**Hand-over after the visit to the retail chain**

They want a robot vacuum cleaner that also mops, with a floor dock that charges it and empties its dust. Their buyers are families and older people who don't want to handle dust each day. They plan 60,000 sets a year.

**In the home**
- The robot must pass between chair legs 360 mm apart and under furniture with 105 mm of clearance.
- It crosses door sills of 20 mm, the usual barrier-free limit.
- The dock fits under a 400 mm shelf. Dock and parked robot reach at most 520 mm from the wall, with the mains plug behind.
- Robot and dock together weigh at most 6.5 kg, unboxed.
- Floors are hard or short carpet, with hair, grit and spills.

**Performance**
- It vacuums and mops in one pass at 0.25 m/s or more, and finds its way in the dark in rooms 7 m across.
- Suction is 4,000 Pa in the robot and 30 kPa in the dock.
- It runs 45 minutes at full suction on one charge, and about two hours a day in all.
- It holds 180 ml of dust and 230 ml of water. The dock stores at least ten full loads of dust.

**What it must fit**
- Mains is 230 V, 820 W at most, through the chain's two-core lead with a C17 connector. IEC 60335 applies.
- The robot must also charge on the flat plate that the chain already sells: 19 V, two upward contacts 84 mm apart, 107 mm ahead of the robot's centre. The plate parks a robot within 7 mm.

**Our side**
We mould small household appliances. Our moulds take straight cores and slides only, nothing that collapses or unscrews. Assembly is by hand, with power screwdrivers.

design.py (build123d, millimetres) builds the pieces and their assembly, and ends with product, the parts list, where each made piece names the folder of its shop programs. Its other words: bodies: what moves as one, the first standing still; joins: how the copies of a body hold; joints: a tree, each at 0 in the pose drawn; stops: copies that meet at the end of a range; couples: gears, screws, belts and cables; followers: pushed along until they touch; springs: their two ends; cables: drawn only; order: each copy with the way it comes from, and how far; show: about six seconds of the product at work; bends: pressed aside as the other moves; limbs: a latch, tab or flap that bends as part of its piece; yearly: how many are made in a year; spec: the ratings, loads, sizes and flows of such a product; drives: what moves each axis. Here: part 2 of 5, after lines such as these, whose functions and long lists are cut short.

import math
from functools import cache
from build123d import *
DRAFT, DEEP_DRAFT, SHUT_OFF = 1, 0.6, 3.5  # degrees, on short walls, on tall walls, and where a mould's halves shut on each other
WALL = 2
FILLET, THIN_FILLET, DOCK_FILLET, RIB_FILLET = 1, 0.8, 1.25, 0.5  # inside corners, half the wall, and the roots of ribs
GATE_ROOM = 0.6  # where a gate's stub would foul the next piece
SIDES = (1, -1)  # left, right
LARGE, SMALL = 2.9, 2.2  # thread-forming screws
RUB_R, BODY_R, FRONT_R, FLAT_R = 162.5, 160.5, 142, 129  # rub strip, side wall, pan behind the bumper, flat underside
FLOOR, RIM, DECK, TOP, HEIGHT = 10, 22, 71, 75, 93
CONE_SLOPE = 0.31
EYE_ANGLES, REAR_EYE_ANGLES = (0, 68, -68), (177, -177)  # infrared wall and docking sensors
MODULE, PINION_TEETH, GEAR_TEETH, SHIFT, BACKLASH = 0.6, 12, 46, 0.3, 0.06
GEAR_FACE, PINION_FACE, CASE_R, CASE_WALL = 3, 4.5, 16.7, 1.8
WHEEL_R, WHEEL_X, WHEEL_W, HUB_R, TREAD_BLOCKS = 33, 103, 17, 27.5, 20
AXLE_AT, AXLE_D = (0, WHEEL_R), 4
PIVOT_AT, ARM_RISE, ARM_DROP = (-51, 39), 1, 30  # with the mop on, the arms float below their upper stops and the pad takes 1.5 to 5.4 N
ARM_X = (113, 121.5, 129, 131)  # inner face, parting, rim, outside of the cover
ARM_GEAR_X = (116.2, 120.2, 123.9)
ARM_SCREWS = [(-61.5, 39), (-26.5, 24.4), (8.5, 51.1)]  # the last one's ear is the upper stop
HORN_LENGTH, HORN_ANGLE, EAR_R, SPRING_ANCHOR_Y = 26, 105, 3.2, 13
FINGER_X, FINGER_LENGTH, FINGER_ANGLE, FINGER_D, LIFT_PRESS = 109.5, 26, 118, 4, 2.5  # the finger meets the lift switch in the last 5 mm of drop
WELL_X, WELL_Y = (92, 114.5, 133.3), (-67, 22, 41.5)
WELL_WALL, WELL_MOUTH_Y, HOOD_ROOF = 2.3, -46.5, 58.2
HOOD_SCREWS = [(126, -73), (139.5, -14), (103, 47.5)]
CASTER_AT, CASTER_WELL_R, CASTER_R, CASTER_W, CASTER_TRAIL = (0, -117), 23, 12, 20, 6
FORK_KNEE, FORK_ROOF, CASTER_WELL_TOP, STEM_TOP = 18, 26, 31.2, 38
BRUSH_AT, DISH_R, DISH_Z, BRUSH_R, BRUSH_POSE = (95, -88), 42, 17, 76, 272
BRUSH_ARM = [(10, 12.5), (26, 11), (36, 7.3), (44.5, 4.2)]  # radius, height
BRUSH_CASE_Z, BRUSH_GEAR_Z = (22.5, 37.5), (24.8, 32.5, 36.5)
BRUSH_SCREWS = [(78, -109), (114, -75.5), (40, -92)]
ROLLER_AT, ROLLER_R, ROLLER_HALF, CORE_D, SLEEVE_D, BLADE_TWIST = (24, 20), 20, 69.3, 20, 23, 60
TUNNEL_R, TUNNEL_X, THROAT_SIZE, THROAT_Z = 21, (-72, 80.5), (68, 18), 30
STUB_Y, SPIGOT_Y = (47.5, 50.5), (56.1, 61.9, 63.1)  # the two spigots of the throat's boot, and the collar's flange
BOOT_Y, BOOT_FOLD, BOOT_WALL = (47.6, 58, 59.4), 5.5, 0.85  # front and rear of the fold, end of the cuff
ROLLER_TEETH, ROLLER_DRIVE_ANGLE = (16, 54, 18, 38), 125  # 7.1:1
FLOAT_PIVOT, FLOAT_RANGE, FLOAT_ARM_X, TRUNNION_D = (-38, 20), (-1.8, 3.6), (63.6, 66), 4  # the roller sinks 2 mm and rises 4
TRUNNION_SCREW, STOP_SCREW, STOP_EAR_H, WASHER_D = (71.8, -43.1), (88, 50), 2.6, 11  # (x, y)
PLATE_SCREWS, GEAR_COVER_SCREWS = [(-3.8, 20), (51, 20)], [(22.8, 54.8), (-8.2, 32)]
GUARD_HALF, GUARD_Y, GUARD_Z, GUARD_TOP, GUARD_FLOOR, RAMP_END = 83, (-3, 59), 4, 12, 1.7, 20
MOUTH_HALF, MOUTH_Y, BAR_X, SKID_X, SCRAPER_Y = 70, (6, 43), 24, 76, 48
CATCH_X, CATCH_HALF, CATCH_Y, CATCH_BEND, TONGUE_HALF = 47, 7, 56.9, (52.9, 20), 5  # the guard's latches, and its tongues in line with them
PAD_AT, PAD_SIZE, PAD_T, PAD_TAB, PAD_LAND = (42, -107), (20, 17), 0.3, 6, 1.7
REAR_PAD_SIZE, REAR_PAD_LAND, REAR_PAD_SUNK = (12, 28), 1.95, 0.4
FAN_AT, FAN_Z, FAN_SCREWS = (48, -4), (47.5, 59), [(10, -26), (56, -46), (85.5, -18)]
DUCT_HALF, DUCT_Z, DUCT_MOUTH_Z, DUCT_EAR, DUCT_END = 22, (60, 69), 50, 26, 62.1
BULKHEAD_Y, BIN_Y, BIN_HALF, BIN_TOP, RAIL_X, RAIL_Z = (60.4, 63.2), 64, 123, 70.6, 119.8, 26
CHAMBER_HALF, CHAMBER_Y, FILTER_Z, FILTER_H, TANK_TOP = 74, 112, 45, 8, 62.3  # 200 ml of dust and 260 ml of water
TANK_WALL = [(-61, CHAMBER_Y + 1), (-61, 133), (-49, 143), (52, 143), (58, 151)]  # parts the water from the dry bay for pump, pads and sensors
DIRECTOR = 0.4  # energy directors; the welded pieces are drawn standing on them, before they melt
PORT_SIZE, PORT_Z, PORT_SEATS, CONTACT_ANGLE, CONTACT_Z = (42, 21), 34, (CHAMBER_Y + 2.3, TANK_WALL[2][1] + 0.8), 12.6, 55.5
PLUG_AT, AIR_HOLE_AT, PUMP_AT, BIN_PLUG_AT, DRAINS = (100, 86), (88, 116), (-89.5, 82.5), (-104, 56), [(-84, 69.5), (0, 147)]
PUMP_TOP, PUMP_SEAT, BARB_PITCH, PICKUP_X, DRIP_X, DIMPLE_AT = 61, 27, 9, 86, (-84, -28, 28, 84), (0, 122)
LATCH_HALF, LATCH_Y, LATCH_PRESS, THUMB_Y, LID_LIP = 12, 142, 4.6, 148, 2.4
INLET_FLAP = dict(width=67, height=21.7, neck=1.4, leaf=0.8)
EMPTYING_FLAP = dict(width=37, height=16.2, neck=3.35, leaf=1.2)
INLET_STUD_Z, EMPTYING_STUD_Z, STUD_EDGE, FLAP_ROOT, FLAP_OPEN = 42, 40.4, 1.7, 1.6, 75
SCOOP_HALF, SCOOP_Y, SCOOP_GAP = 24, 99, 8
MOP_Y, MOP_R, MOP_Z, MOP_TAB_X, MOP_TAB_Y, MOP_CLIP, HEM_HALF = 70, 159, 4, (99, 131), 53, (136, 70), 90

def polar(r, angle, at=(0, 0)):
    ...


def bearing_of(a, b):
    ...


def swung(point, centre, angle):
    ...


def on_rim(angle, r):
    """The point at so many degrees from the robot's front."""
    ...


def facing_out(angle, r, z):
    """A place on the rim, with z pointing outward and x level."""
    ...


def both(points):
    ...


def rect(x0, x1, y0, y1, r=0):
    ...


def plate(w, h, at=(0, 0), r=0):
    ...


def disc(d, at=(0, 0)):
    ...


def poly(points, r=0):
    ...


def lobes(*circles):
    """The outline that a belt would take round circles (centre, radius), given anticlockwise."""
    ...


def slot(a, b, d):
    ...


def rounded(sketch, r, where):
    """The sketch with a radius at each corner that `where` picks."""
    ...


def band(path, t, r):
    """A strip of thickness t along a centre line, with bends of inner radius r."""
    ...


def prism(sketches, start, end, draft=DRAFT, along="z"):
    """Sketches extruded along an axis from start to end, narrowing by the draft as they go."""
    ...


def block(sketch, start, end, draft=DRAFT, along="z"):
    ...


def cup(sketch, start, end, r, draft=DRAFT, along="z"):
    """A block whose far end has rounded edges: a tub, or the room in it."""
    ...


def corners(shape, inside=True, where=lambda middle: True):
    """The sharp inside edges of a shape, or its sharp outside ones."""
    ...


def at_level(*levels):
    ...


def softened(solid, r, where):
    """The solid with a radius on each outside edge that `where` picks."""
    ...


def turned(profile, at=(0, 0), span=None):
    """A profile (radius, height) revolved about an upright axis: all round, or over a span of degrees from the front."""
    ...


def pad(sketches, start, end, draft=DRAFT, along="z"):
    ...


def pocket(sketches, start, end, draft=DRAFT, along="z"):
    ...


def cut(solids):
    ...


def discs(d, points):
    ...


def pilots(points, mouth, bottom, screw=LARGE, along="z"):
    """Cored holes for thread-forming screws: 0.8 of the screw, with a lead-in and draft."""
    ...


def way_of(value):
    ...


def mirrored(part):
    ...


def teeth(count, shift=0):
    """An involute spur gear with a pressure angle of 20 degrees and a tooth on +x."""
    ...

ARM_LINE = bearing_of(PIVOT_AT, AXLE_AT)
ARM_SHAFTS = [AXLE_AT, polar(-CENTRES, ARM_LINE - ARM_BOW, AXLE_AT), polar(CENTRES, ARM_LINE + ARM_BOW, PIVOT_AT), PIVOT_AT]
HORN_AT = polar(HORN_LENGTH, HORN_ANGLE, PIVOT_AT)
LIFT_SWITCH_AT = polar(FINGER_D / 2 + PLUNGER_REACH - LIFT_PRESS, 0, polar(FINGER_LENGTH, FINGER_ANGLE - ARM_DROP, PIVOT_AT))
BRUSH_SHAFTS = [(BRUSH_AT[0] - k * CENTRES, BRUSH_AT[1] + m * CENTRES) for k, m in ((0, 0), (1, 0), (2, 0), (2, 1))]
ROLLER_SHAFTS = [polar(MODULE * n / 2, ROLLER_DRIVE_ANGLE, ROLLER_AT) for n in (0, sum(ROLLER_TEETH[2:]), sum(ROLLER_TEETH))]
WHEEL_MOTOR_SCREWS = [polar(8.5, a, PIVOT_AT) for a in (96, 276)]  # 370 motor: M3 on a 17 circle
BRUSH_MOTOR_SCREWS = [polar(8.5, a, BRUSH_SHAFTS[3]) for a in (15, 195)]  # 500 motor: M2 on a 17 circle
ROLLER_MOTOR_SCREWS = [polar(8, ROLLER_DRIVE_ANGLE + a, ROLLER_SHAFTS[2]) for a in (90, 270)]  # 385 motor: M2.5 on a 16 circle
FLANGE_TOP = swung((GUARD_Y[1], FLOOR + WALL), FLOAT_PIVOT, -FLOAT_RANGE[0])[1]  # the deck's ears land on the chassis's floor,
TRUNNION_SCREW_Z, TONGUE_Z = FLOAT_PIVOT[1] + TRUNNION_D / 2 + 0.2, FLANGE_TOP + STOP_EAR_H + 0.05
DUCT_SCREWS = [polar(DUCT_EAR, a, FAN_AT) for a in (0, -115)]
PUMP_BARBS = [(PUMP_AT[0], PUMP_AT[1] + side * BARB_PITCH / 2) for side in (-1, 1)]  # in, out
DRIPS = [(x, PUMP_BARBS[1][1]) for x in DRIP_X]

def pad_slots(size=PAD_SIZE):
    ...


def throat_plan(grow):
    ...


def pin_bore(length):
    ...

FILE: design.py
def pinion(count, shift, shaft):
    """A motor's pinion, pressed on the knurl of its shaft."""
    r = shaft / 2 - 0.03
    with BuildPart() as p:
        pad(teeth(count, shift), 0, 4, 0)
        cut(turned([(0, 0), (r + 0.3, 0), (r, 0.3), (r, 4), (0, 4)]))
    return p.part


def make_motor_pinion():
    return pinion(PINION_TEETH, SHIFT, 2)


def make_wheel_gear():
    """Pressed on the axle's knurl, under its head."""
    r = AXLE_D / 2 - 0.04
    with BuildPart() as p:
        pad(teeth(GEAR_TEETH, -SHIFT), 0, 4, 0)
        pad(disc(5.9), 0, -4.4)
        cut([turned([(0, -4.4), (r, -4.4), (r, 2.7), (r + 0.3, 3), (3.2, 3), (3.2, 4), (0, 4)]), turned([(6, 4), (6.3, 2.2), (11, 2.2), (11.3, 4)])])
    return p.part


def make_brush_gear():
    """The side brush's output gear, with its journal and the square that drives the hub; the thread-forming screw only keeps the hub on."""
    z = BRUSH_GEAR_Z[0]
    with BuildPart() as p:
        pad(teeth(GEAR_TEETH, -SHIFT), 0, 4, 0)
        pad(disc(8), 0, 15.5 - z, DEEP_DRAFT)
        pad(plate(5, 5, r=0.8), 15.5 - z, 11.5 - z)
        pad(disc(5.8), 4, BRUSH_GEAR_Z[1] + 0.6 - z)
        pad(disc(4), 4, BRUSH_CASE_Z[1] + 1.5 - z, DEEP_DRAFT)
        cut(pilots([(0, 0)], 11.5 - z, 7, SMALL) + [turned([(6, 4), (6.3, 2.2), (11, 2.2), (11.3, 4)])])
    return p.part


# ---------------------------------------------------------------- drive wheels and caster

def arm_plan(inset):
    return lobes((PIVOT_AT, 15.2 - inset), *((at, CASE_R - inset) for at in ARM_SHAFTS[:3]))


def arm_ear():
    return slot(ARM_SCREWS[2], polar(-4, bearing_of(AXLE_AT, ARM_SCREWS[2]), ARM_SCREWS[2]), 2 * EAR_R)


def arm_finger():
    """Stands on the sleeve, ahead of the horn, and presses the lift switch when the wheel hangs."""
    return slot(polar(14, FINGER_ANGLE + 12, PIVOT_AT), polar(FINGER_LENGTH, FINGER_ANGLE, PIVOT_AT), FINGER_D) - disc(27, PIVOT_AT)


def behind_finger():
    return block(arm_finger(), FINGER_X + 1.5, ARM_X[1], -SHUT_OFF, "x")


@cache
def make_left_arm():
    """The swing arm is the wheel's gear case. The sleeve round the motor is its inner pivot."""
    inner, middle, rim, _ = ARM_X
    floor, journal = inner + WALL, WELL_X[0] + 0.4
    with BuildPart() as p:
        for end in (inner, rim):
            pad(arm_plan(0) + arm_ear(), middle, end, DRAFT, "x")
        for end in (middle - 1.5, middle + 1.5):
            pad(slot(polar(12, HORN_ANGLE, PIVOT_AT), HORN_AT, 2 * EAR_R), middle, end, DRAFT, "x")
        pad(arm_finger(), FINGER_X + 1.5, FINGER_X - 1.5, DRAFT, "x")
        add(behind_finger() & block(disc(32.4, PIVOT_AT), FINGER_X + 1.5, middle, DEEP_DRAFT, "x"))
        pocket(arm_plan(CASE_WALL), rim, floor, DEEP_DRAFT, "x")
        sleeve = [(12.45, inner), (15, inner), (14.8, journal), (14.15, journal), (14.1, journal - 3.5), (12.75, journal - 3.5)]
        add(Plane.YZ * turned(sleeve, PIVOT_AT))
        # axle bush, gear seats and screw bosses
        pad(disc(9, AXLE_AT), inner, WHEEL_X + 0.8, DRAFT, "x")
        pad(disc(9, AXLE_AT), floor, ARM_GEAR_X[2] - 4.6, DRAFT, "x")
        for at, x in zip(ARM_SHAFTS[2:0:-1], ARM_GEAR_X):
            pad(disc(5, at), floor, x - 0.2, DRAFT, "x")
        pad([slot(ARM_SCREWS[1], polar(1.4, ARM_LINE - 90, ARM_SCREWS[1]), 5.2), slot(ARM_SCREWS[0], (ARM_SCREWS[0][0] - 1.2, ARM_SCREWS[0][1]), 5.2)], floor, rim, DEEP_DRAFT, "x")
        pocket([disc(AXLE_D + 0.2, AXLE_AT), disc(6.6, PIVOT_AT), disc(2, HORN_AT), *discs(3.2, WHEEL_MOTOR_SCREWS)], WHEEL_X, rim - 3, 0, "x")
        pocket(discs(1.96, ARM_SHAFTS[1:3]), inner + 1, rim, 0, "x")
        cut(pilots(ARM_SCREWS, rim, floor, SMALL, "x"))
    return p.part


def make_right_arm():
    return mirrored(make_left_arm())


@cache
def make_left_arm_cover():
    """Closes the gear case and carries the outer pivot."""
    rim, face = ARM_X[2:]
    with BuildPart() as p:
        pad(arm_plan(0.15) + arm_ear(), rim, face, 0, "x")
        pad((arm_plan(CASE_WALL + 0.15) - arm_plan(CASE_WALL + 1.3)) - discs(8.4, ARM_SCREWS), rim, rim - 0.8, 0, "x")
        add(Plane.YZ * turned([(2.4, face), (5.8, face), (5.7, WELL_X[2] - 0.4), (4, WELL_X[2] - 0.4), (4, WELL_X[2] + 2.2), (3.6, WELL_X[2] + 2.6), (2.5, WELL_X[2] + 2.6)], PIVOT_AT))
        for at, x in zip(ARM_SHAFTS[2:0:-1], ARM_GEAR_X):
            pad(disc(5, at), rim, x + GEAR_FACE + PINION_FACE + 0.2, DRAFT, "x")
        pocket(discs(2.06, ARM_SHAFTS[1:3]), ARM_GEAR_X[0], face - 0.95, 0, "x")
        pocket(discs(2.5, ARM_SCREWS), rim, face, 0, "x")
    return p.part


def make_right_arm_cover():
    return mirrored(make_left_arm_cover())


def hood(grow):
    """The room over arm and wheel, or the housing so far outside it."""
    (x0, x1, x2), (y0, y1, y2), foot = WELL_X, WELL_Y, PIVOT_AT[1]
    low = block(rect(y0 - grow - 0.5, y2 + grow + 0.5, 20, HOOD_ROOF + grow, 10 + grow), 80, 140, 0, "x")
    arch = block(disc(2 * (WHEEL_R + 1.3 + grow), swung(AXLE_AT, PIVOT_AT, ARM_RISE)), 80, 140, 0, "x")
    arm_bay, wheel_bay = (block(rect(x0 - grow, x + grow, y0 - grow, y + grow), foot, DECK + 5, DEEP_DRAFT) for x, y in ((x2, y1), (x1, y2)))
    rooms = [softened((bay & roof).solid(), FILLET + grow, lambda v: v.Z > foot + 0.1) for bay, roof in ((arm_bay, low), (wheel_bay, low), (wheel_bay, arch))]
    return rooms[0].fuse(*rooms[1:])


def saddles(side=1):
    """The bores in which a swing arm pivots, half in the chassis and half in the wheel housing."""
    return [block(disc(d, PIVOT_AT), side * a, side * b, 0, "x") for d, a, b in ((28.6, WELL_X[0] - 4, WELL_X[0] + 1), (8.3, WELL_X[2] - 1, WELL_X[2] + 3))]


def lift_switch_window():
    y, z = LIFT_SWITCH_AT
    return block(plate(10.1, 6.1, (FINGER_X, z)), y - 60, y + 3, 0, "y")


@cache
def make_left_wheel_housing():
    """The hood over wheel and arm: the upper saddles, both stops, the spring's anchor and the lift switch's seat."""
    foot, middle, (stop_y, stop_z), (switch_y, switch_z) = PIVOT_AT[1], ARM_X[1], swung(ARM_SCREWS[2], PIVOT_AT, ARM_RISE), LIFT_SWITCH_AT
    lean = math.radians(HORN_ANGLE - ARM_DROP)
    slot_end = PIVOT_AT[0] + (HOOD_ROOF + WALL - foot) / math.tan(lean) + EAR_R / math.sin(lean)
    ears = [slot(at, (at[0] + dx, at[1] + dy), 7.4) for at, (dx, dy) in zip(HOOD_SCREWS, ((0, 4), (-4, 0), (0, -4)))]
    with BuildPart() as p:
        add(hood(WALL))
        pad(ears, foot, foot + WALL, 0)
        cut(hood(0))
        pad(plate(4, 6, (middle - 1, stop_y)), HOOD_ROOF + 1, stop_z + EAR_R)
        pad(rect(FINGER_X - 7.5, FINGER_X + 7.5, switch_y - 0.05, switch_y + 2.25), HOOD_ROOF + 1, switch_z + 5, DEEP_DRAFT)
        pad(rect(middle - 1.3, middle + 1.3, SPRING_ANCHOR_Y, SPRING_ANCHOR_Y + 9), HOOD_ROOF + 1, HORN_AT[1] + 4.5, DEEP_DRAFT)
        pocket(plate(5, 2, (middle, SPRING_ANCHOR_Y + 3.5)), HORN_AT[1] + 5, HORN_AT[1] - 0.5)
        pocket([rect(middle - 2, middle + 2, -63, slot_end), rect(FINGER_X - 2.5, FINGER_X + 2.5, WELL_Y[0] + 0.5, switch_y - 3)], 50, HOOD_ROOF + WALL, 0)
        cut([*saddles(), lift_switch_window()])
        pocket(discs(3.2, HOOD_SCREWS), foot, foot + WALL, 0)
    return p.part


def make_right_wheel_housing():
    return mirrored(make_left_wheel_housing())


def hub_body():
    """The hub's outside: drafted from the middle, with eight keys for the tread."""
    half = WHEEL_W / 2
    rim = turned([(0, -half), (HUB_R - 0.2, -half), (HUB_R, 0), (HUB_R - 0.2, half), (0, half)])
    return rim.fuse(*(Rot(0, 0, 45 * k) * block(plate(3, 6, (HUB_R - 0.3, 0)), -1.5, 1.5, 0) for k in range(8)))


def make_wheel_hub():
    half, r = WHEEL_W / 2, AXLE_D / 2 - 0.03
    with BuildPart() as p:
        add(hub_body())
        cut(cup(disc(2 * HUB_R - 4), half, WALL - half, FILLET))
        pad([disc(9)] + [Rot(0, 0, 60 * k) * plate(2 * HUB_R - 2, 1.4) for k in range(3)], 1 - half, -1)
        pad(disc(8), -1, 0.5, 0)
        cut(turned([(0, 1.5 - half), (r, 1.5 - half), (r, 0.1), (r + 0.4, 0.5), (0, 0.5)]))
    return p.part


def make_tyre():
    """Two staggered rows of blocks."""
    pitch, base = 360 / TREAD_BLOCKS, WHEEL_R - 2.8
    edges = []
    for k in range(TREAD_BLOCKS):
        a = k * pitch
        crown = [polar(WHEEL_R, a + pitch * f) for f in (-0.27, 0, 0.27)]
        gap = [polar(base, a + pitch * f) for f in (0.33, 0.67)]
        edges += [Edge.make_three_point_arc(*crown), Edge.make_line(crown[2], gap[0]), Edge.make_line(*gap), Edge.make_line(gap[1], polar(WHEEL_R, a + 0.73 * pitch))]
    row = Sketch([Face(Wire(edges))])
    with BuildPart() as p:
        pad(row, 0, WHEEL_W / 2, DEEP_DRAFT)
        pad(Rot(0, 0, pitch / 2) * row, 0, -WHEEL_W / 2, DEEP_DRAFT)
        cut(hub_body())
    return p.part


AXLE_LENGTH, STEM_LENGTH = 30.5, 14.3  # under the head
STEM_GROOVE = (STEM_TOP + 0.2 - FORK_ROOF, STEM_TOP + 0.85 - FORK_ROOF)  # for a DIN 6799 3.2 clip


def headed_pin(length, head_d):
    """A 4 mm pin along +z with its head below z = 0."""
    r = AXLE_D / 2
    return [(0, -1), (head_d / 2 - 0.2, -1), (head_d / 2, -0.8), (head_d / 2, 0), (r, 0), (r, length - 0.4), (r - 0.4, length), (0, length)]


def make_axle():
    """Knurled at both ends, for the gear and the wheel."""
    with BuildPart() as p:
        add(turned(headed_pin(AXLE_LENGTH, 6)))
    return p.part


def make_caster_stem():
    with BuildPart() as p:
        add(turned(headed_pin(STEM_LENGTH, 7)))
        pocket(disc(5) - disc(3.2), *STEM_GROOVE, 0)
    return p.part


def caster_pin_hole():
    return block(disc(2.96, (-CASTER_TRAIL, CASTER_R)), -30, 30, 0, "x")


def make_caster_fork():
    """A hood that swivels in the chassis's well. Origin: on the floor, under the stem."""
    top = FORK_ROOF + WALL

    def bowl(inset):
        with BuildSketch() as s:
            with BuildLine():
                Polyline((20.6 - inset, FORK_KNEE), (21 - inset, top), (0, top), (0, 7 + inset), (14.5 - inset / 2, 7 + inset))
                ThreePointArc((14.5 - inset / 2, 7 + inset), (18.8 - inset, 11.7 + inset / 3), (20.6 - inset, FORK_KNEE))
            make_face()
        return Solid.revolve(Plane.XZ * s.face(), 360, Axis.Z)

    def slot_plan(grow, front=CASTER_TRAIL + CASTER_R + 0.8):
        plan = rect(-CASTER_W / 2 - 0.6 - grow, CASTER_W / 2 + 0.6 + grow, -front - grow, CASTER_R - CASTER_TRAIL + 1 + grow)
        return rounded(rounded(plan, 6 + grow, lambda v: v.Y < 0), 4 + grow, lambda v: v.Y > 0)

    with BuildPart() as p:
        add(bowl(0))
        cut(bowl(1.8) - block(slot_plan(2.4), 6, top + 1))
        pocket(slot_plan(0), 6, FORK_ROOF)
        pocket(slot_plan(0, 2 * CASTER_WELL_R), 6, FORK_KNEE)  # the slot runs out below the knee, so that the hood ends in a square land
        pad(disc(9), top, CASTER_WELL_TOP, 2)
        cut([caster_pin_hole(), turned([(0, FORK_ROOF), (2.3, FORK_ROOF), (1.96, FORK_ROOF + 0.4), (1.96, CASTER_WELL_TOP), (0, CASTER_WELL_TOP)])])
    return p.part


def make_caster_wheel():
    half = CASTER_W / 2
    with BuildPart() as p:
        with BuildSketch(Plane.XZ):
            with BuildLine():
                Polyline((CASTER_R - 2.6, half), (1.72, half), (1.6, 0), (1.72, -half), (CASTER_R - 2.6, -half))
                ThreePointArc((CASTER_R - 2.6, -half), (CASTER_R, 0), (CASTER_R - 2.6, half))
            make_face()
        revolve(axis=Axis.Z)
        cut([turned([(3.6, side * half), (3.9, side * 1), (7.2, side * 1), (7.6, side * half)]) for side in SIDES])
    return p.part


# ---------------------------------------------------------------- side brushes

def brush_case_plan(inset, ears=False):
    first, motor = BRUSH_SHAFTS[2:]
    plan = slot(BRUSH_AT, first, 2 * (CASE_R - inset)) + lobes((first, CASE_R - inset - 0.5), (motor, 14 - inset))
    return plan + [slot(at, polar(7, bearing_of(at, min(BRUSH_SHAFTS, key=lambda s: math.dist(s, at))), at), 6.4) for at in BRUSH_SCREWS] if ears else plan


@cache
def make_left_brush_case():
    foot, rim = BRUSH_CASE_Z
    floor = foot + CASE_WALL
    with BuildPart() as p:
        pad(brush_case_plan(0, True), rim, rim - WALL, 0)
        pad(brush_case_plan(0), rim - WALL, foot)
        pocket(brush_case_plan(CASE_WALL), rim, floor, DEEP_DRAFT)
        pad(disc(12.1, BRUSH_AT), foot, DISH_Z, DEEP_DRAFT)
        pad(disc(11, BRUSH_AT), floor, BRUSH_GEAR_Z[0] - 0.1, 0)
        pad(discs(4.4, BRUSH_SHAFTS[1:3]), foot, foot - 1.2)  # floors under the gear pins
        for at, z in zip(BRUSH_SHAFTS[1:3], BRUSH_GEAR_Z[1:]):
            pad(disc(5, at), floor, z - GEAR_FACE - PINION_FACE - 0.1)
        pocket(disc(8.3, BRUSH_AT), BRUSH_GEAR_Z[0], DISH_Z, DEEP_DRAFT)
        pocket(discs(1.96, BRUSH_SHAFTS[1:3]), foot, rim, 0)
        pocket(discs(2.5, BRUSH_SCREWS), rim - WALL, rim, 0)
    return p.part


def make_right_brush_case():
    return mirrored(make_left_brush_case())


@cache
def make_left_brush_cover():
    rim = BRUSH_CASE_Z[1]
    with BuildPart() as p:
        pad(brush_case_plan(0, True), rim, rim + WALL, 0)
        pad(brush_case_plan(CASE_WALL + 0.15) - brush_case_plan(CASE_WALL + 1.3), rim, rim - 0.7, 0)
        for at, z in zip(BRUSH_SHAFTS[1:3], BRUSH_GEAR_Z[1:]):
            pad(disc(5, at), rim, z + 0.2)
        pad(disc(8, BRUSH_AT), rim, BRUSH_GEAR_Z[1] + 0.8)
        pocket(discs(2.06, BRUSH_SHAFTS[1:3]), BRUSH_GEAR_Z[1], rim + 1.05, 0)
        pocket([disc(4.1, BRUSH_AT), disc(6.6, BRUSH_SHAFTS[3]), *discs(2.2, BRUSH_MOTOR_SCREWS), *discs(2.5, BRUSH_SCREWS)], BRUSH_GEAR_Z[1], rim + WALL, 0)
    return p.part


def make_right_brush_cover():
    return mirrored(make_left_brush_cover())


def make_tuft():
    """A bundle of nylon bristles that bends onto the floor and fans out."""
    (r0, z0), (r1, z1) = BRUSH_ARM[-2:]
    root = r1 - 5
    stations = [(root, z1 + (z0 - z1) * 5 / (r1 - r0), 1.6, 1.2), (r1, z1, 1.8, 1.3), (r1 + 9, 1.5, 3, 1.5), (r1 + 19, 0.7, 5, 1.4), (BRUSH_R - 0.3, 0.65, 8, 1.3)]
    with BuildPart() as p:
        add(Solid.make_loft([(Plane.YZ.offset(r) * plate(w, h, (0, z))).face().outer_wire() for r, z, w, h in stations], ruled=True))
    return p.part


def brush_hub_body():
    """The hub's outside, with three lugs that key it in the rubber."""
    lugs = [Rot(0, 0, 60 + 120 * k) * block(plate(4, 3, (6.3, 0)), 10, 13, 0) for k in range(3)]
    return turned([(0, 8), (5.8, 8), (6, 13), (5.9, 15.3), (0, 15.3)]).fuse(*lugs)


def make_brush_hub():
    with BuildPart() as p:
        add(brush_hub_body())
        cut(turned([(0, 8), (2.6, 8), (2.5, 9.9), (1.25, 9.9), (1.25, 12), (0, 12)]))
        pocket(plate(5.2, 5.2, r=0.8), 15.3, 11.5)
    return p.part


def side_brush_body():
    with BuildPart() as p:
        add(turned([(0, 8), (8, 8), (12.5, 10), (13, 12), (12.8, 15.3), (0, 15.3)]))
        add([Rot(0, 0, 120 * k) * block(band(BRUSH_ARM, 3.2, 15), -1.9, 1.9, 0, "y") & block(disc(2 * BRUSH_ARM[-1][0] - 1.4), 0, RIM, 0) for k in range(3)])
        cut(brush_hub_body())
    return p.part


def make_side_brush():
    """Three soft arms, moulded over the hub and the tufts; under 1 N folds an arm back behind the bumper."""
    with BuildPart() as p:
        add(side_brush_body())
        cut([Rot(0, 0, 120 * k) * make_tuft() for k in range(3)])
    return p.part


# ---------------------------------------------------------------- roller

def tunnel_section(r, foot, flare):
    """The arch over the roller; its legs lean out by flare."""
    y, z = ROLLER_AT
    return (disc(2 * r, ROLLER_AT) & rect(y - 50, y + 50, z, z + 50)) + poly([(y - r, z), (y + r, z), (y + r + flare, foot), (y - r - flare, foot)])


def throat_bore():
    return block(throat_plan(-1.8), STUB_Y[1] + 20, ROLLER_AT[0] + 6, 0.55, "y")


def make_roller_housing():
    """The floating deck: a tunnel over the roller, open at the gear end, on two trailing arms. Its weight, about 2 N, presses the bristles on the floor."""
    (x0, x1), (y, z), (front, rear) = TUNNEL_X, ROLLER_AT, GUARD_Y
    top, wall_y, catches = FLANGE_TOP, y + TUNNEL_R + WALL, (CATCH_X, -CATCH_X)
    wings = [rect(side * (THROAT_SIZE[0] / 2 + 4), side * GUARD_HALF, wall_y - 1, rear, 2) for side in SIDES]
    flange = rounded(rect(x0, GUARD_HALF, front, wall_y + 0.5), 3.5, lambda v: v.X > 0 > v.Y) + wings - rect(-100, x0, front, wall_y + 0.3)
    with BuildPart() as p:
        pad(flange, top, GUARD_TOP, DEEP_DRAFT)
        add(block(tunnel_section(TUNNEL_R + WALL, top, 0.1), x0, x1 + 5, 0, "x") & block(rect(x0 - 5, x1 + WALL + 0.3, -20, 70), top, z + 30))
        # throat, with the stub for the boot
        pad(rect(-THROAT_SIZE[0] / 2 - 1, THROAT_SIZE[0] / 2 + 1, y, STUB_Y[0]), top, THROAT_Z + THROAT_SIZE[1] / 2 + 1)
        pad(throat_plan(0), STUB_Y[1], STUB_Y[0] - 1, -DRAFT, "y")
        # arms with their trunnions, ears between the stops, staples for the guard's tongues, bosses for the gear plate
        for side in SIDES:
            pad(rect(side * FLOAT_ARM_X[0], side * FLOAT_ARM_X[1], FLOAT_PIVOT[0] - 4, y - TUNNEL_R), top, FLOAT_PIVOT[1] + 4, DEEP_DRAFT)
            pad(disc(TRUNNION_D, FLOAT_PIVOT), side * (FLOAT_ARM_X[0] + 1), side * (TRUNNION_SCREW[0] + 2), 0, "x")
            pad(rect(side * (GUARD_HALF - 8), side * (STOP_SCREW[0] + 3), STOP_SCREW[1] + 3.7, rear), top, top + STOP_EAR_H, 0)
        pad([rect(x - TONGUE_HALF - 3, x + TONGUE_HALF + 3, front - 4, y - TUNNEL_R - 1) for x in catches], top, top + STOP_EAR_H, 0)
        for at in PLATE_SCREWS:
            inner, outer = y + way_of(at[0] - y) * TUNNEL_R, at[0] + way_of(at[0] - y) * 2.6
            add(block(slot(at, (inner, z), 5.2) + poly([(inner, z), (outer, z), (outer + way_of(at[0] - y) * 0.1, top), (inner, top)]), x0, x0 + 10, 0, "x")
                & block(rect(x0 - 5, x0 + 9, -20, 70), top, z + 5))
        tunnel = block(tunnel_section(TUNNEL_R, FLOOR - 1, 0.2), x0 - 1, x1 + 5, 0, "x") & block(rect(x0 - 5, x1, -20, 70), FLOOR - 1, z + 30, DEEP_DRAFT)
        cut(softened(tunnel.solid(), FILLET, lambda v: v.X > x1 - 2 and v.Z > FLOOR))
        pocket([plate(5.6, 4.6, (x0 + 4.6, wall_y + 2.6)), plate(5.6, 3, (x0 + 4.6, front + 2.8))], GUARD_TOP, top + 1.6)
        cut([throat_bore(), *pilots(PLATE_SCREWS, x0, x0 + 8, SMALL, "x")])
        pocket([rect(x - TONGUE_HALF - 0.4, x + TONGUE_HALF + 0.4, front - 0.3, y - TUNNEL_R - WALL - 0.2) for x in catches], top + STOP_EAR_H, GUARD_TOP, DEEP_DRAFT)
        pocket([rect(x - CATCH_HALF - 0.5, x + CATCH_HALF + 0.5, CATCH_BEND[0] - 3.5, CATCH_Y) for x in catches], top, GUARD_TOP, DEEP_DRAFT)
    return p.part


def make_throat_boot():
    """One deep fold, soft enough (35 Shore A) for the deck to float by its own weight. Its bead is cemented on the deck's stub; the chassis's collar stretches its cuff."""
    front, rear, end = BOOT_Y
    fold = lambda inset: softened(block(throat_plan(BOOT_FOLD - inset), front + inset, rear - inset, 0, "y"), 2 * BOOT_WALL - inset, lambda v: True)
    with BuildPart() as p:
        add(fold(0))
        cut([fold(BOOT_WALL), block(throat_plan(0), front, rear, 0, "y")])
        pad(throat_plan(0.9) - throat_plan(-0.1), front, front + 2, 0, "y")
        pad(throat_plan(0.9) - throat_plan(-0.5), rear - BOOT_WALL, end, 0, "y")
    return p.part


def make_throat_collar():
    """Goes through the bulkhead from behind, into the boot, and carries the seal for the bin."""
    nose, seat, face = SPIGOT_Y
    with BuildPart() as p:
        pad(throat_plan(3), seat, face, 0, "y")
        pad(throat_plan(0.1), seat, nose, DRAFT, "y")
        chamfer(p.edges().group_by(Axis.Y)[0], 0.6)
        pocket(throat_plan(-1.8), face, nose, DRAFT, "y")
    return p.part


def roller_case_plan(inset):
    output, cluster, motor = ROLLER_SHAFTS
    return lobes((output, 14.2 - inset), (cluster, 19.2 - inset)) + lobes((cluster, 18.8 - inset), (motor, 14.5 - inset))


def roller_case_ears():
    return [slot(at, polar(3, bearing_of(at, ROLLER_SHAFTS[1]), at), 5.6) for at in GEAR_COVER_SCREWS]

def make_gear_plate():
    """Closes the tunnel's end, and carries the roller's motor and ball bearing. The seat is left as moulded: its shoulder and the cover trap the bearing."""
    x = TUNNEL_X[0]
    ears = [slot(at, ROLLER_AT, 6) for at in PLATE_SCREWS]
    with BuildPart() as p:
        pad(tunnel_section(TUNNEL_R + 1.8, GUARD_TOP + 0.1, 0) + roller_case_plan(0) + roller_case_ears() + ears, x, x - WALL, 0, "x")
        add(Plane.YZ * turned([(9.2, x), (12.3, x), (12.3, x - WALL), (12.2, x - 6.2), (10.9, x - 6.2), (10.5, x - 5.8), (10.5, x - 1.2), (9.2, x - 1.2)], ROLLER_AT))
        cut(Plane.YZ * turned([(0, x), (9.2, x), (9.2, x - 1.2), (10.48, x - 1.2), (10.48, x - 3), (0, x - 3)], ROLLER_AT))
        pad(disc(5, ROLLER_SHAFTS[1]), x - 1, x - 6.1, DRAFT, "x")
        pocket(disc(1.96, ROLLER_SHAFTS[1]), x - 1, x - 7, 0, "x")
        pocket([disc(10.2, ROLLER_SHAFTS[2]), *discs(2.7, ROLLER_MOTOR_SCREWS), *discs(2.5, PLATE_SCREWS + GEAR_COVER_SCREWS)], x, x - WALL, 0, "x")
    return p.part


def make_gear_cover():
    x = TUNNEL_X[0] - WALL
    with BuildPart() as p:
        pad(roller_case_plan(0) + roller_case_ears(), x, x - 14.2, DEEP_DRAFT, "x")
        cut(cup(roller_case_plan(1.6), x, x - 12.4, THIN_FILLET, DEEP_DRAFT, "x"))
        pad(disc(5, ROLLER_SHAFTS[1]), x - 13, x - 11.9, 0, "x")
        pad(disc(3, polar(-5, ROLLER_DRIVE_ANGLE, ROLLER_AT)), x - 13, x - 8.5, DRAFT, "x")  # keeps the roller's gear and bearing in their seat
        pocket(disc(2.06, ROLLER_SHAFTS[1]), x - 11, x - 13.1, 0, "x")
        cut(pilots(GEAR_COVER_SCREWS, x, x - 12.4, SMALL, "x"))
    return p.part


def make_roller_pinion():
    return pinion(ROLLER_TEETH[0], 0.1, 2.3)


def make_roller_cluster():
    with BuildPart() as p:
        pad(teeth(ROLLER_TEETH[1], -0.1), 0, GEAR_FACE, 0)
        pad(teeth(ROLLER_TEETH[2]), GEAR_FACE, GEAR_FACE + PINION_FACE, 0)
        cut([pin_bore(GEAR_FACE + PINION_FACE), turned([(5.6, 0), (5.9, 1.2), (13.5, 1.2), (13.8, 0)])])
    return p.part


def make_roller_gear():
    """Its hub is pressed into a 6801 bearing, and its square socket drives the roller."""
    with BuildPart() as p:
        pad(teeth(ROLLER_TEETH[3]), 0, 3.5, 0)
        add(turned([(0, 3.5), (7, 3.5), (7, 4), (6.02, 4), (6.02, 9), (5.6, 9.8), (0, 9.8)]))
        pocket(plate(6.5, 6.5, r=0.6), 9.8, 2)
    return p.part


def core_body():
    """The core's outside: a flange that keeps hair off the bearing, the square that the gear drives, and two flats that key the sleeve."""
    r, end = CORE_D / 2, -ROLLER_HALF - WALL
    with BuildPart() as p:
        add(turned([(0, end), (12.5, end), (12.5, -ROLLER_HALF - 0.3), (r, -ROLLER_HALF), (r, ROLLER_HALF), (0, ROLLER_HALF)]))
        pad(plate(6.2, 6.2, r=0.8), end, end - 4.8, 3)
        pocket([rect(side * (r - 0.6), side * (r + 1), -r, r) for side in SIDES], 9 - ROLLER_HALF, ROLLER_HALF - 9, 0)
    return p.part


def core_bore():
    return block(disc(CORE_D - 2 * WALL), ROLLER_HALF, -ROLLER_HALF, 0.55).fuse(block(disc(3), -ROLLER_HALF, -ROLLER_HALF - WALL - 3))


def make_roller_core():
    with BuildPart() as p:
        add(core_body())
        cut(core_bore())
    return p.part


def make_idle_plug():
    """Cemented into the core's open end, under a flange that keeps hair off the bearing."""
    r = CORE_D / 2 - WALL - 0.03
    with BuildPart() as p:
        add(turned([(0, 0), (r - 2, 0), (r - 1.8, -6), (r - 0.3, -6), (r - 0.1, -3), (r, 0), (12.5, 0), (12.5, WALL), (0, WALL)]))
        pad(disc(6.5), 0, -5)
        cut(turned([(0, -5), (1.48, -5), (1.48, WALL - 0.3), (1.8, WALL), (0, WALL)]))
    return p.part


def chevron(section, angle, length):
    """A section wound from the roller's middle toward both ends, which lead and so sweep inward."""
    start = (Rot(0, 0, angle - BLADE_TWIST / 2) * section).face()
    half = Solid.extrude_linear_with_rotation(start, (0, 0, 0), (0, 0, length), BLADE_TWIST * length / ROLLER_HALF)
    return half.fuse(half.mirror(Plane.XY))


def bar_notches():
    return [block(disc(50) - disc(27.4), side * (BAR_X - 2), side * (BAR_X + 2), 0) for side in SIDES]


def symmetric(points):
    return poly([(r, -w) for r, w in points] + points[::-1])


def sleeve_body():
    blade, rib = symmetric([(10.6, 1.6), (12.6, 0.9), (ROLLER_R - 0.3, 0.5)]), symmetric([(10.3, 3.3), (13.2, 2.6)])
    with BuildPart() as p:
        pad(disc(SLEEVE_D), -ROLLER_HALF, ROLLER_HALF, 0)
        add([chevron(section, 45 + 90 * k, ROLLER_HALF - 0.5) for k, section in enumerate((blade, rib, blade, rib))])
        cut([*bar_notches(), core_body()])
    return p.part


def make_roller_sleeve():
    """Two rubber blades, and two ribs that shut in the roots of the bristle strips, moulded over the core in one shot."""
    with BuildPart() as p:
        add(sleeve_body())
        cut([Rot(0, 0, 180 * k) * make_bristle_strip() for k in range(2)])
    return p.part


@cache
def make_bristle_strip():
    with BuildPart() as p:
        add(chevron(symmetric([(11, 1.9), (12.6, 1), (13.4, 1), (ROLLER_R - 0.13, 2.2)]), 135, ROLLER_HALF - 2))
        cut(bar_notches())
    return p.part


def make_end_cap():
    """Holds the roller's idle bearing, a 683; the guard holds the cap."""
    x = ROLLER_HALF + WALL + 0.5
    with BuildPart() as p:
        pad(tunnel_section(TUNNEL_R - 0.15, FLOOR + 0.5, 0) + rect(RAMP_END + 1, MOUTH_Y[1] - 5, GUARD_Z + GUARD_FLOOR + 0.1, GUARD_TOP), x, x + WALL, 0, "x")
        pad(disc(11, ROLLER_AT), x + WALL, x + 4.3, 0, "x")
        cut(Plane.YZ * turned([(0, x), (3.8, x), (3.48, x + 0.3), (3.48, x + 3), (2.6, x + 3), (2.6, x + 4.3), (0, x + 4.3)], ROLLER_AT))
    return p.part


def latch_sides(x):
    return block(plate(2 * CATCH_HALF, 40, (x, CATCH_Y)), GUARD_TOP, TOP, SHUT_OFF).fuse(block(plate(2 * CATCH_HALF, 40, (x, CATCH_Y)), GUARD_TOP, 0, DRAFT))


def guard_latch(x):
    """A hairpin with a square catch, which no pull on the guard opens; a finger pushes its free end forward."""
    (y, z), catch = CATCH_BEND, FLANGE_TOP + 0.05
    fixed = poly([(y - 3.15, GUARD_Z + 1), (y - 1.8, GUARD_Z + 1), (y - 1.65, z), (y - 3, z)])
    free = poly([(y + 1.8, GUARD_Z + 0.4), (y + 2.9, GUARD_Z + 0.4), (y + 3, catch), (CATCH_Y + 0.7, catch), (CATCH_Y + 0.7, catch + 0.8), (y + 3, z), (y + 1.65, z)])
    bend = (disc(6, CATCH_BEND) - disc(3.3, CATCH_BEND)) & rect(y - 5, y + 5, z, z + 5)
    return block(fixed + bend + free, x - 10, x + 10, 0, "x") & latch_sides(x)


def latch_window(x):
    return block(rect(x - CATCH_HALF - 1.4, x + CATCH_HALF + 1.4, CATCH_BEND[0] - 2.1, GUARD_Y[1] + 1), GUARD_Z, GUARD_TOP, SHUT_OFF)


def tongue_sides(x):
    return block(plate(2 * TONGUE_HALF, 20, (x, GUARD_Y[0])), GUARD_TOP, RIM, SHUT_OFF)


def guard_notch():
    """Room for the roller's gear case."""
    return block(roller_case_plan(-0.3), -90, TUNNEL_X[0] + 0.4, 0, "x")


def guard_body(inset, floor, top=GUARD_TOP):
    """The guard's outside, whose front rises as a ramp, or the room inside it."""
    front, rear = GUARD_Y
    side = rounded(poly([(front, FLOOR + floor), (RAMP_END, GUARD_Z + floor), (rear, GUARD_Z + floor), (rear, RIM), (front, RIM)]), 20 - floor, lambda v: abs(v.X - RAMP_END) < 0.1)
    inset -= (top - GUARD_TOP) * math.tan(math.radians(8))
    return block(rect(inset - GUARD_HALF, GUARD_HALF - inset, front + inset, rear - inset, 4.5 - inset), top, GUARD_Z - 1, 8) & block(side, -100, 100, 0, "x")


def make_roller_guard():
    """A frame with two bars and two skids: tongues at the front, two latches at the rear and a slot for the scraper."""
    top, cap_x, front = GUARD_Z + GUARD_FLOOR, ROLLER_HALF + WALL + 1.5, GUARD_Y[0]
    tongue = poly([(front + y, z) for y, z in ((0, GUARD_TOP), (1.7, GUARD_TOP), (1.55, TONGUE_Z + 1.6), (-1.85, TONGUE_Z + 1.6), (-1.9, TONGUE_Z), (-0.1, TONGUE_Z))])
    # walls under the tunnel's rear edge and the gear plate keep the suction at the mouth
    walls = rect(TUNNEL_X[0] - WALL, GUARD_HALF, MOUTH_Y[1] + 2.1, MOUTH_Y[1] + 3.7) + rect(TUNNEL_X[0] - WALL, TUNNEL_X[0] - 0.2, front, MOUTH_Y[1] + 3)
    with BuildPart() as p:
        add(guard_body(0, 0))
        cut(softened(guard_body(1.8, GUARD_FLOOR, GUARD_TOP + 3).solid(), THIN_FILLET, lambda v: v.Z < GUARD_TOP + 1) - block(walls, GUARD_Z, GUARD_TOP))
        cut([guard_notch(), latch_window(CATCH_X), latch_window(-CATCH_X)])
        pad([rect(x - 2, x + 2, RAMP_END + 3, GUARD_Y[1] - 4) for x in (SKID_X, -SKID_X)], GUARD_Z, GUARD_Z - 0.6, 45)
        pad([rect(cap_x + side * 1.15, cap_x + side * 2.35, RAMP_END + 3, MOUTH_Y[1] - 6) for side in SIDES], top, top + 1.5, 0)
        bars = [plate(2, 60, at) for at in both([(BAR_X, ROLLER_AT[0])])]
        pocket([rect(-MOUTH_HALF, MOUTH_HALF, *MOUTH_Y, 1.5) - bars, plate(2 * MOUTH_HALF + 0.4, 1.4, (0, SCRAPER_Y))], GUARD_Z, GUARD_TOP, 0)
        for x in (CATCH_X, -CATCH_X):
            add([block(tongue, x - 10, x + 10, 0, "x") & tongue_sides(x), guard_latch(x)])
    return p.part


SCRAPER_SECTION = [(SCRAPER_Y + y, GUARD_Z + z) for y, z in ((-2.4, 0), (-2.4, -0.6), (1, -3.8), (1.7, -3.8), (-0.2, -1), (3, -1), (3, 0), (0.65, 0), (0.65, GUARD_FLOOR), (1.15, GUARD_FLOOR),
                                                             (0.4, GUARD_FLOOR + 1.3), (-0.4, GUARD_FLOOR + 1.3), (-1.15, GUARD_FLOOR), (-0.65, GUARD_FLOOR), (-0.65, 0))]


def make_scraper():
    """A trailing rubber lip that closes the mouth to the floor and folds over a sill; its barbed back is pressed through the guard."""
    with BuildPart() as p:
        pad(poly(SCRAPER_SECTION), -MOUTH_HALF, MOUTH_HALF, 0, "x")
    return p.part


def gasket(outer, inner, t):
    with BuildPart() as p:
        pad(outer - inner, 0, t, 0)
    return p.part


def make_throat_seal():
    w, h = THROAT_SIZE
    return gasket(plate(w + 3.2, h + 3.2, r=4), plate(w - 3.6, h - 3.6, r=2), 2)


# ---------------------------------------------------------------- air duct

def duct_plan(inset, end=DUCT_END):
    x, y = FAN_AT
    return disc(2 * (DUCT_HALF - inset), FAN_AT) + rect(x - DUCT_HALF + inset, x + DUCT_HALF - inset, y, end)


def make_duct_tray():
    """Leads the filtered air from the bin over the roller to the fan's eye."""
    floor, top = DUCT_Z
    mouth = lambda inset: duct_plan(inset, BIN_Y) & rect(-100, 100, 45 + inset, 100)
    with BuildPart() as p:
        pad(duct_plan(0, BIN_Y), top, floor)
        pad(mouth(0.2), floor, DUCT_MOUTH_Z)
        pad([slot(at, FAN_AT, 6) for at in DUCT_SCREWS], top - 1.5, top, 0)
        cut(cup(duct_plan(1.6, BIN_Y), top, floor + 1.5, THIN_FILLET))
        cut(cup(rounded(mouth(1.8), 1.5, lambda v: v.Y < DUCT_END), floor + 2.5, DUCT_MOUTH_Z + 1.6, THIN_FILLET))
        pocket([disc(26, FAN_AT), *discs(2.5, DUCT_SCREWS), rect(-100, 100, DUCT_END, 100)], DUCT_MOUTH_Z, top, 0)
    return p.part


def make_duct_lid():
    with BuildPart() as p:
        pad(duct_plan(0), DUCT_Z[1], BIN_TOP, 0)
        pad((duct_plan(1.75) - duct_plan(2.9)) & rect(-100, 100, -100, DUCT_END - 3), DUCT_Z[1], DUCT_Z[1] - 0.8, 0)
        pad(duct_plan(1.7) & rect(-100, 100, DUCT_END - 1.5, DUCT_END), DUCT_Z[1], DUCT_Z[1] - 3, 0)
    return p.part


def make_fan_seal():
    return gasket(disc(38), disc(26), 1.5)


def make_duct_seal():
    w, h = 2 * DUCT_HALF - 0.4, BIN_TOP - WALL - DUCT_MOUTH_Z
    return gasket(plate(w, h, r=1), plate(w - 6.4, h - 6.4, r=1.5), 3)


def make_muffler():
    """A pad on the bulkhead, against which the fan blows before its air leaves by the side vents."""
    with BuildPart() as p:
        pad(plate(20, 14, r=1), 0, 8, 0)
    return p.part


# ---------------------------------------------------------------- bin, tank and mop

def bin_plan(inset, half=BIN_HALF):
    return disc(2 * (BODY_R - inset)) & rect(inset - half, half - inset, BIN_Y + inset, 200)


def bin_body(inset):
    """The bin's outside, stepped in below the rails, or the room so far inside it."""
    z, r = FLOOR + inset, FLAT_R - 0.15 * inset
    dish = turned([(0, z), (r, z), (165, z + (165 - r) * CONE_SLOPE), (165, TOP), (0, TOP)])
    narrow = block(rect(0.4 + inset - RAIL_X, RAIL_X - 0.4 - inset, 0, 200), RAIL_Z + inset, FLOOR - 1).fuse(block(plate(400, 400), RAIL_Z + inset, TOP, 0))
    return block(bin_plan(inset), BIN_TOP, FLOOR - 1, DEEP_DRAFT) & dish & narrow


def chamber_plan(grow):
    return rect(-CHAMBER_HALF - grow, CHAMBER_HALF + grow, BIN_Y + WALL - min(grow, 1), CHAMBER_Y + grow, 3 if grow > 1 else max(3 + grow, 1.5))


def contact_place(side):
    """On the bin's rear wall, which leans by its draft; z points outward."""
    r = BODY_R - (BIN_TOP - CONTACT_Z) * math.tan(math.radians(DEEP_DRAFT))
    return facing_out(180 - side * CONTACT_ANGLE, r - REAR_PAD_SUNK, CONTACT_Z) * Rot(DEEP_DRAFT, 0, 0) * Rot(0, 0, 90)


def port_plan(grow):
    return plate(PORT_SIZE[0] + 2 * grow, PORT_SIZE[1] + 2 * grow, (0, PORT_Z), 3.5 + grow)


def studs(flap, z=0):
    return [(k * (flap["width"] / 2 - 5), z) for k in (-1, 0, 1)]


def bin_front_windows():
    """Dirt inlet with the holes for its flap, clean air outlet and plug."""
    outlet = rect(FAN_AT[0] - DUCT_HALF + 3.5, FAN_AT[0] + DUCT_HALF - 3.5, DUCT_MOUTH_Z + 3.5, TANK_TOP)
    points, inner = studs(INLET_FLAP, INLET_STUD_Z), BIN_Y + WALL + 1
    holes = [block(disc(4, at), BIN_Y - 20, inner - INLET_FLAP["neck"], 0, "y").fuse(block(disc(2, at), BIN_Y, inner + 1, 0, "y")) for at in points]
    return prism([throat_plan(-2.2), outlet, plate(22.1, 8.1, BIN_PLUG_AT)], BIN_Y - 20, inner + 1, 0, "y") + holes


def bin_rear_windows():
    """The emptying port through three walls, with two flat seats for the tube and the holes for its flap."""
    top, half = EMPTYING_STUD_Z - WALL, EMPTYING_FLAP["width"] / 2 - WALL
    mouth = rect(-half, half, EMPTYING_STUD_Z + STUD_EDGE - EMPTYING_FLAP["height"] + 1.1, top, 2)
    seats = [block(port_plan(grow + 0.15), y, 180, 0, "y") for grow, y in zip((0, WALL), PORT_SEATS)]
    notch = block(plate(WALL, 4, (PORT_SIZE[0] / 2 + WALL / 2 + GATE_ROOM, PORT_Z)), BODY_R - 10, 180, 0, "y")  # for the stub of the tube's gate
    return [*seats, notch] + prism([mouth, *discs(2, studs(EMPTYING_FLAP, EMPTYING_STUD_Z))], CHAMBER_Y - 2, PORT_SEATS[0] + 1, 0, "y")


def rear_eye_holes():
    """Flared toward the outside, so that the receivers see the beacon."""
    places = [on_rim(a, BODY_R - WALL) for a in REAR_EYE_ANGLES]
    return [block(plate(9, 5, (x, CONTACT_Z), 1), y - 1.5, y + 0.5, 0, "y").fuse(block(plate(9, 5, (x, CONTACT_Z), 1), y + 0.5, y + 3, -40, "y")) for x, y in places]


def rear_pad_seat(side):
    """The recess and the two slots that take a charging pad."""
    place, (h, w) = contact_place(side), REAR_PAD_SIZE
    slots = [(place * block(opening, -PAD_T, -WALL - 0.6, 0)).bounding_box() for opening in pad_slots(REAR_PAD_SIZE)]
    slots = [block(rect(b.min.X, b.max.X, b.min.Z, b.max.Z), b.min.Y - 1, 200, 0, "y") for b in slots]
    return Solid.extrude(place * Pos(0, 0, -PAD_T) * plate(h + 0.8, w + 4, r=2).face(), (0, 40, 0)).fuse(*slots)


def dust_room():
    """Below the filter's ledge."""
    return block(chamber_plan(-1), FILTER_Z, FLOOR + WALL, 0.55)


def rail_pegs():
    return both([(60, PUMP_AT[1] - 0.3)])


def make_bin():
    """One tub, whose walls all end in the plane of the weld: the dust chamber at the front, the tank left of it and behind, and a drained dry bay on the right and along the rear."""
    root, (x, y) = FLOOR + 1, PUMP_AT
    walls = prism([rect(-CHAMBER_HALF - 3, CHAMBER_HALF + 3, BIN_Y - 8, CHAMBER_Y + 3, 6), band(TANK_WALL, 2.9, 3)], root, TOP, DEEP_DRAFT)
    with BuildPart() as cradle:
        # the pump's cradle, and the sockets that grip its two hoses
        pad([rect(x + a, x + b, y + side * 2.6, y + side * 5) for a, b in ((-11.5, -6.8), (6.8, 14)) for side in SIDES], root, PUMP_SEAT + 7, DEEP_DRAFT)
        pocket(plate(17.1, 17.1, PUMP_AT), PUMP_SEAT, PUMP_SEAT + 7, -DEEP_DRAFT)
        pad(discs(5.6, PUMP_BARBS), root, FLOOR + 9)
        add(bin_body(1), mode=Mode.INTERSECT)
    with BuildPart() as p:
        add(bin_body(0))
        pocket(plate(400, 400), TANK_TOP, TOP, 0)
        cut([softened(room, FILLET, lambda v: v.Z < TANK_TOP) for room in bin_body(WALL).cut(*walls).solids()])
        add(cradle.part)
        pocket(chamber_plan(0), TANK_TOP, FILTER_Z, DEEP_DRAFT)
        cut(softened((dust_room() & bin_body(WALL)).solid(), FILLET, lambda v: v.Z < FILTER_Z - 1))
        pad([plate(2, 4, at) for at in both([(SCOOP_HALF + 1.2, CHAMBER_Y - 1.5)])], root, PORT_Z - 8)
        # pegs for the drip rail, and two runners and a dimple on which the mop's plate bears
        pad(disc(9, DIMPLE_AT), FLOOR, MOP_Z + WALL + 0.1, 5)
        pocket(disc(5, DIMPLE_AT), FLOOR + WALL, MOP_Z + 2 * WALL, 5)
        pad(discs(2, rail_pegs()), FLOOR, FLOOR - WALL, 0)
        pad([plate(2.4, 18, at, 1) for at in both([(40, 112)])], FLOOR, MOP_Z + WALL + 0.1, 5)
        pocket(discs(2, [*PUMP_BARBS, (PICKUP_X, PUMP_BARBS[0][1])]) + discs(3, DRAINS), FLOOR, FLOOR + 9, 0)
        pocket(discs(3, PUMP_BARBS), FLOOR + 9, FLOOR + 3)
        cut(bin_front_windows() + bin_rear_windows() + rear_eye_holes() + [rear_pad_seat(side) for side in SIDES])
    return p.part


def directors(sketches, face, tip, along="z"):
    """Ridges of 80 degrees on strips 0.9 wide."""
    return prism(sketches, face, tip, 40, along)


def make_tank_cover():
    """Welded on every wall of the tub, so that it shuts the tank and the dry bay alike; what is spilt in filling runs off its sides."""
    foot, lean = TANK_TOP + DIRECTOR, (BIN_TOP - TANK_TOP) * math.tan(math.radians(DEEP_DRAFT))
    face, x, y = foot + WALL, CHAMBER_HALF + 1.25, CHAMBER_Y + 1.25
    seams = [bin_plan(lean + 0.55) - bin_plan(lean + 1.45), band([(-x, BIN_Y + 1), (-x, y), (x, y), (x, BIN_Y + 1)], 0.9, 3), band(TANK_WALL, 0.9, 4) & bin_plan(1)]
    with BuildPart() as p:
        pad(bin_plan(lean), foot, face, 0)
        add(directors(seams, foot, TANK_TOP))
        pad((rounded(bin_plan(lean + WALL + 0.15), FILLET, lambda v: True) - bin_plan(lean + 3.4)) - plate(2 * CHAMBER_HALF + 12, 400), foot, foot - 1.5, 0)
        # the dust chamber's collar, the rear rim with a gap for the latch, and the filler's neck
        pad(rounded(rect(-x - 1.1, x + 1.1, BIN_Y + lean, y + 1.1), 4, lambda v: v.Y > y), face, BIN_TOP - WALL, DEEP_DRAFT)
        pad((bin_plan(lean) - disc(2 * (BODY_R - WALL))) - plate(2 * LATCH_HALF + 2, 400), face, BIN_TOP)
        fillet([edge for edge in corners(p.part, where=at_level(face)) if edge.length > 2 * WALL], FILLET)
        pad(disc(18, PLUG_AT), face, face + WALL, 0)
        pocket(chamber_plan(0), foot, BIN_TOP, -DEEP_DRAFT)
        pocket([disc(14, PLUG_AT), disc(2, AIR_HOLE_AT)], foot, face + WALL, 2)
    return p.part


def make_drip_rail():
    """Welded under the tub. One channel leads from the tank to the pump; the other feeds four 1 mm jets, whose equal resistance shares out each pulse of the pump."""
    inlet, outlet = PUMP_BARBS
    channels, face = [(inlet, (PICKUP_X, inlet[1]), 2.6), (outlet, DRIPS[-1], 3.6)], FLOOR - DIRECTOR
    with BuildPart() as p:
        pad(rect(inlet[0] - 4, PICKUP_X + 4, inlet[1] - 3.2, outlet[1] + 3.7, 4), face, MOP_Z + WALL + 0.1, 10)
        add(directors([slot(a, b, w + 2.2) - slot(a, b, w + 0.4) for a, b, w in channels], face, FLOOR))
        pocket([slot(*channel) for channel in channels] + discs(2.2, rail_pegs()), face, face - WALL, 3)
        pocket(discs(1, DRIPS), MOP_Z, face, 0)
    return p.part


def make_fill_plug():
    with BuildPart() as p:
        add(turned([(0, 0), (4.6, 0), (4.8, -5), (6.4, -5), (7.2, -4), (7.1, 0), (10, 0), (10, 2), (0, 2)]))
        pad(slot((0, 0), (-14, 0), 9), 0, 2, 0)
    return p.part


def make_emptying_tube():
    """Crosses the tank from the dust chamber to the rear. Its nose and its shoulder are welded on their seats in one stroke."""
    nose, shoulder = (y + DIRECTOR for y in PORT_SEATS)
    with BuildPart() as p:
        add(block(port_plan(WALL), BODY_R, shoulder, DEEP_DRAFT, "y") & block(disc(2 * BODY_R), BIN_TOP, FLOOR, DEEP_DRAFT))
        pad(port_plan(0), shoulder, nose, DEEP_DRAFT, "y")
        for grow, face, seat in zip((-1.1, 1), (nose, shoulder), PORT_SEATS):
            add(directors(port_plan(grow + 0.45) - port_plan(grow - 0.45), face, seat, "y"))
        pocket(port_plan(-1.4), BODY_R + 1, PORT_SEATS[0], 0.55, "y")
    return p.part


def flap(size):
    """Hangs from three barbed studs, which are pulled through the wall; origin on the wall, at the middle stud."""
    half, neck = size["width"] / 2, -size["neck"]
    with BuildPart() as p:
        pad(rect(-half, half, STUD_EDGE - size["height"], STUD_EDGE, 1.5), 0, size["leaf"], 0)
        pad(rect(-half, half, 0.2 - STUD_EDGE, STUD_EDGE, 1.5), 0, FLAP_ROOT, 0)
        add([turned([(0, 0), (1, 0), (1, neck), (1.45, neck), (0.7, neck - 1.2), (0, neck - 1.2)], at) for at in studs(size)])
    return p.part


def make_inlet_flap():
    """The fan's suction lifts it; at rest it keeps the dirt in the bin."""
    return flap(INLET_FLAP)


def make_emptying_flap():
    """The dock's suction opens it, the robot's own holds it shut. It can be changed through the tube."""
    return flap(EMPTYING_FLAP)


def make_scoop():
    """A hood over the emptying port, open only at its foot, so that the dock's air sweeps along the floor from the front and both sides."""
    foot, top = FLOOR + WALL + SCOOP_GAP, FILTER_Z - 0.3
    with BuildPart() as p:
        legs = [rect(side * SCOOP_HALF, side * (SCOOP_HALF - 4), FLOOR + WALL, foot) for side in SIDES]
        pad(rect(-SCOOP_HALF, SCOOP_HALF, foot, top) + legs, SCOOP_Y, SCOOP_Y + 1.5, 0, "y")
        pad(rect(-SCOOP_HALF, SCOOP_HALF, foot, top), SCOOP_Y + 1.5, CHAMBER_Y, DRAFT, "y")
        cut(cup(rect(1.5 - SCOOP_HALF, SCOOP_HALF - 1.5, 0, top - 1.5, 1.2), CHAMBER_Y, SCOOP_Y + 1.5, THIN_FILLET, DRAFT, "y"))
        add(dust_room(), mode=Mode.INTERSECT)
    return p.part


def make_bin_lid():
    """Plugs the dust chamber and holds the filter down. Its tail is the latch that keeps the bin in the robot, and outside it levers the lid off."""
    seat = BIN_TOP - WALL
    with BuildPart() as p:
        pad(rect(-CHAMBER_HALF - 2.5, CHAMBER_HALF + 2.5, BIN_Y, CHAMBER_Y + 2.5, 2) + rect(-LATCH_HALF, LATCH_HALF, CHAMBER_Y, BODY_R - 1, 2), seat, BIN_TOP, 0)
        # spigot, the lip for the seal, and legs on the filter's frame
        pad(chamber_plan(-0.15), seat, seat - 1, 0)
        pad(chamber_plan(-LID_LIP), seat - 1, seat - 4.5, DEEP_DRAFT)
        cut(cup(chamber_plan(-LID_LIP - 1.8), seat - 4.5, seat, FILLET))
        pad([plate(1.7, 8, at) for at in both([(CHAMBER_HALF - LID_LIP - 0.92, y) for y in (76, 102)])], seat - 4.5, FILTER_Z + FILTER_H, DEEP_DRAFT)
        # the latch's barb, and its thumb pad with a ridge to pull on
        pad(poly([(LATCH_Y - 8, BIN_TOP), (LATCH_Y, BIN_TOP), (LATCH_Y, BIN_TOP + WALL), (LATCH_Y - 1, BIN_TOP + WALL)]), 3.5 - LATCH_HALF, LATCH_HALF - 3.5, 0, "x")
        pad(rect(-LATCH_HALF, LATCH_HALF, THUMB_Y, BODY_R - 1, 2), BIN_TOP, BIN_TOP + 1.5, 5)
        pad(rect(1 - LATCH_HALF, LATCH_HALF - 1, BODY_R - 3.4, BODY_R - 1.4), BIN_TOP + 1.5, TOP - 0.8, 5)
    return p.part


def make_bin_seal():
    """Squeezed from 3.4 to 2.4 between the lid's lip and the chamber; its grip holds the lid on."""
    return gasket(chamber_plan(1), chamber_plan(-LID_LIP), 3)


def mop_plan(inset):
    segment = disc(2 * (MOP_R - inset)) & rect(-200, 200, MOP_Y + inset, 200)
    return rounded(segment, 9 - inset, lambda v: v.Y < MOP_Y + inset + 0.1 and abs(v.X) > 100)


def clip_sides():
    return block(plate(400, 13.4, (0, MOP_CLIP[1])), MOP_Z, RAIL_Z, SHUT_OFF)


def clip_window(side):
    """The window under a clip's catch, and the room up to it. The catch is 30 degrees off square, so that a pull of about 10 N frees it."""
    (x, y), z = MOP_CLIP, RIM + 0.05
    section = [(-2.8 - (z - MOP_Z) * math.tan(math.radians(SHUT_OFF)), MOP_Z), (-1.65, MOP_Z), (-1.84, z - 0.09), (-2.8, z + 0.46)]
    return block(poly([(side * (x + u), w) for u, w in section]), y - 8, y + 8, 0, "y") & clip_sides()
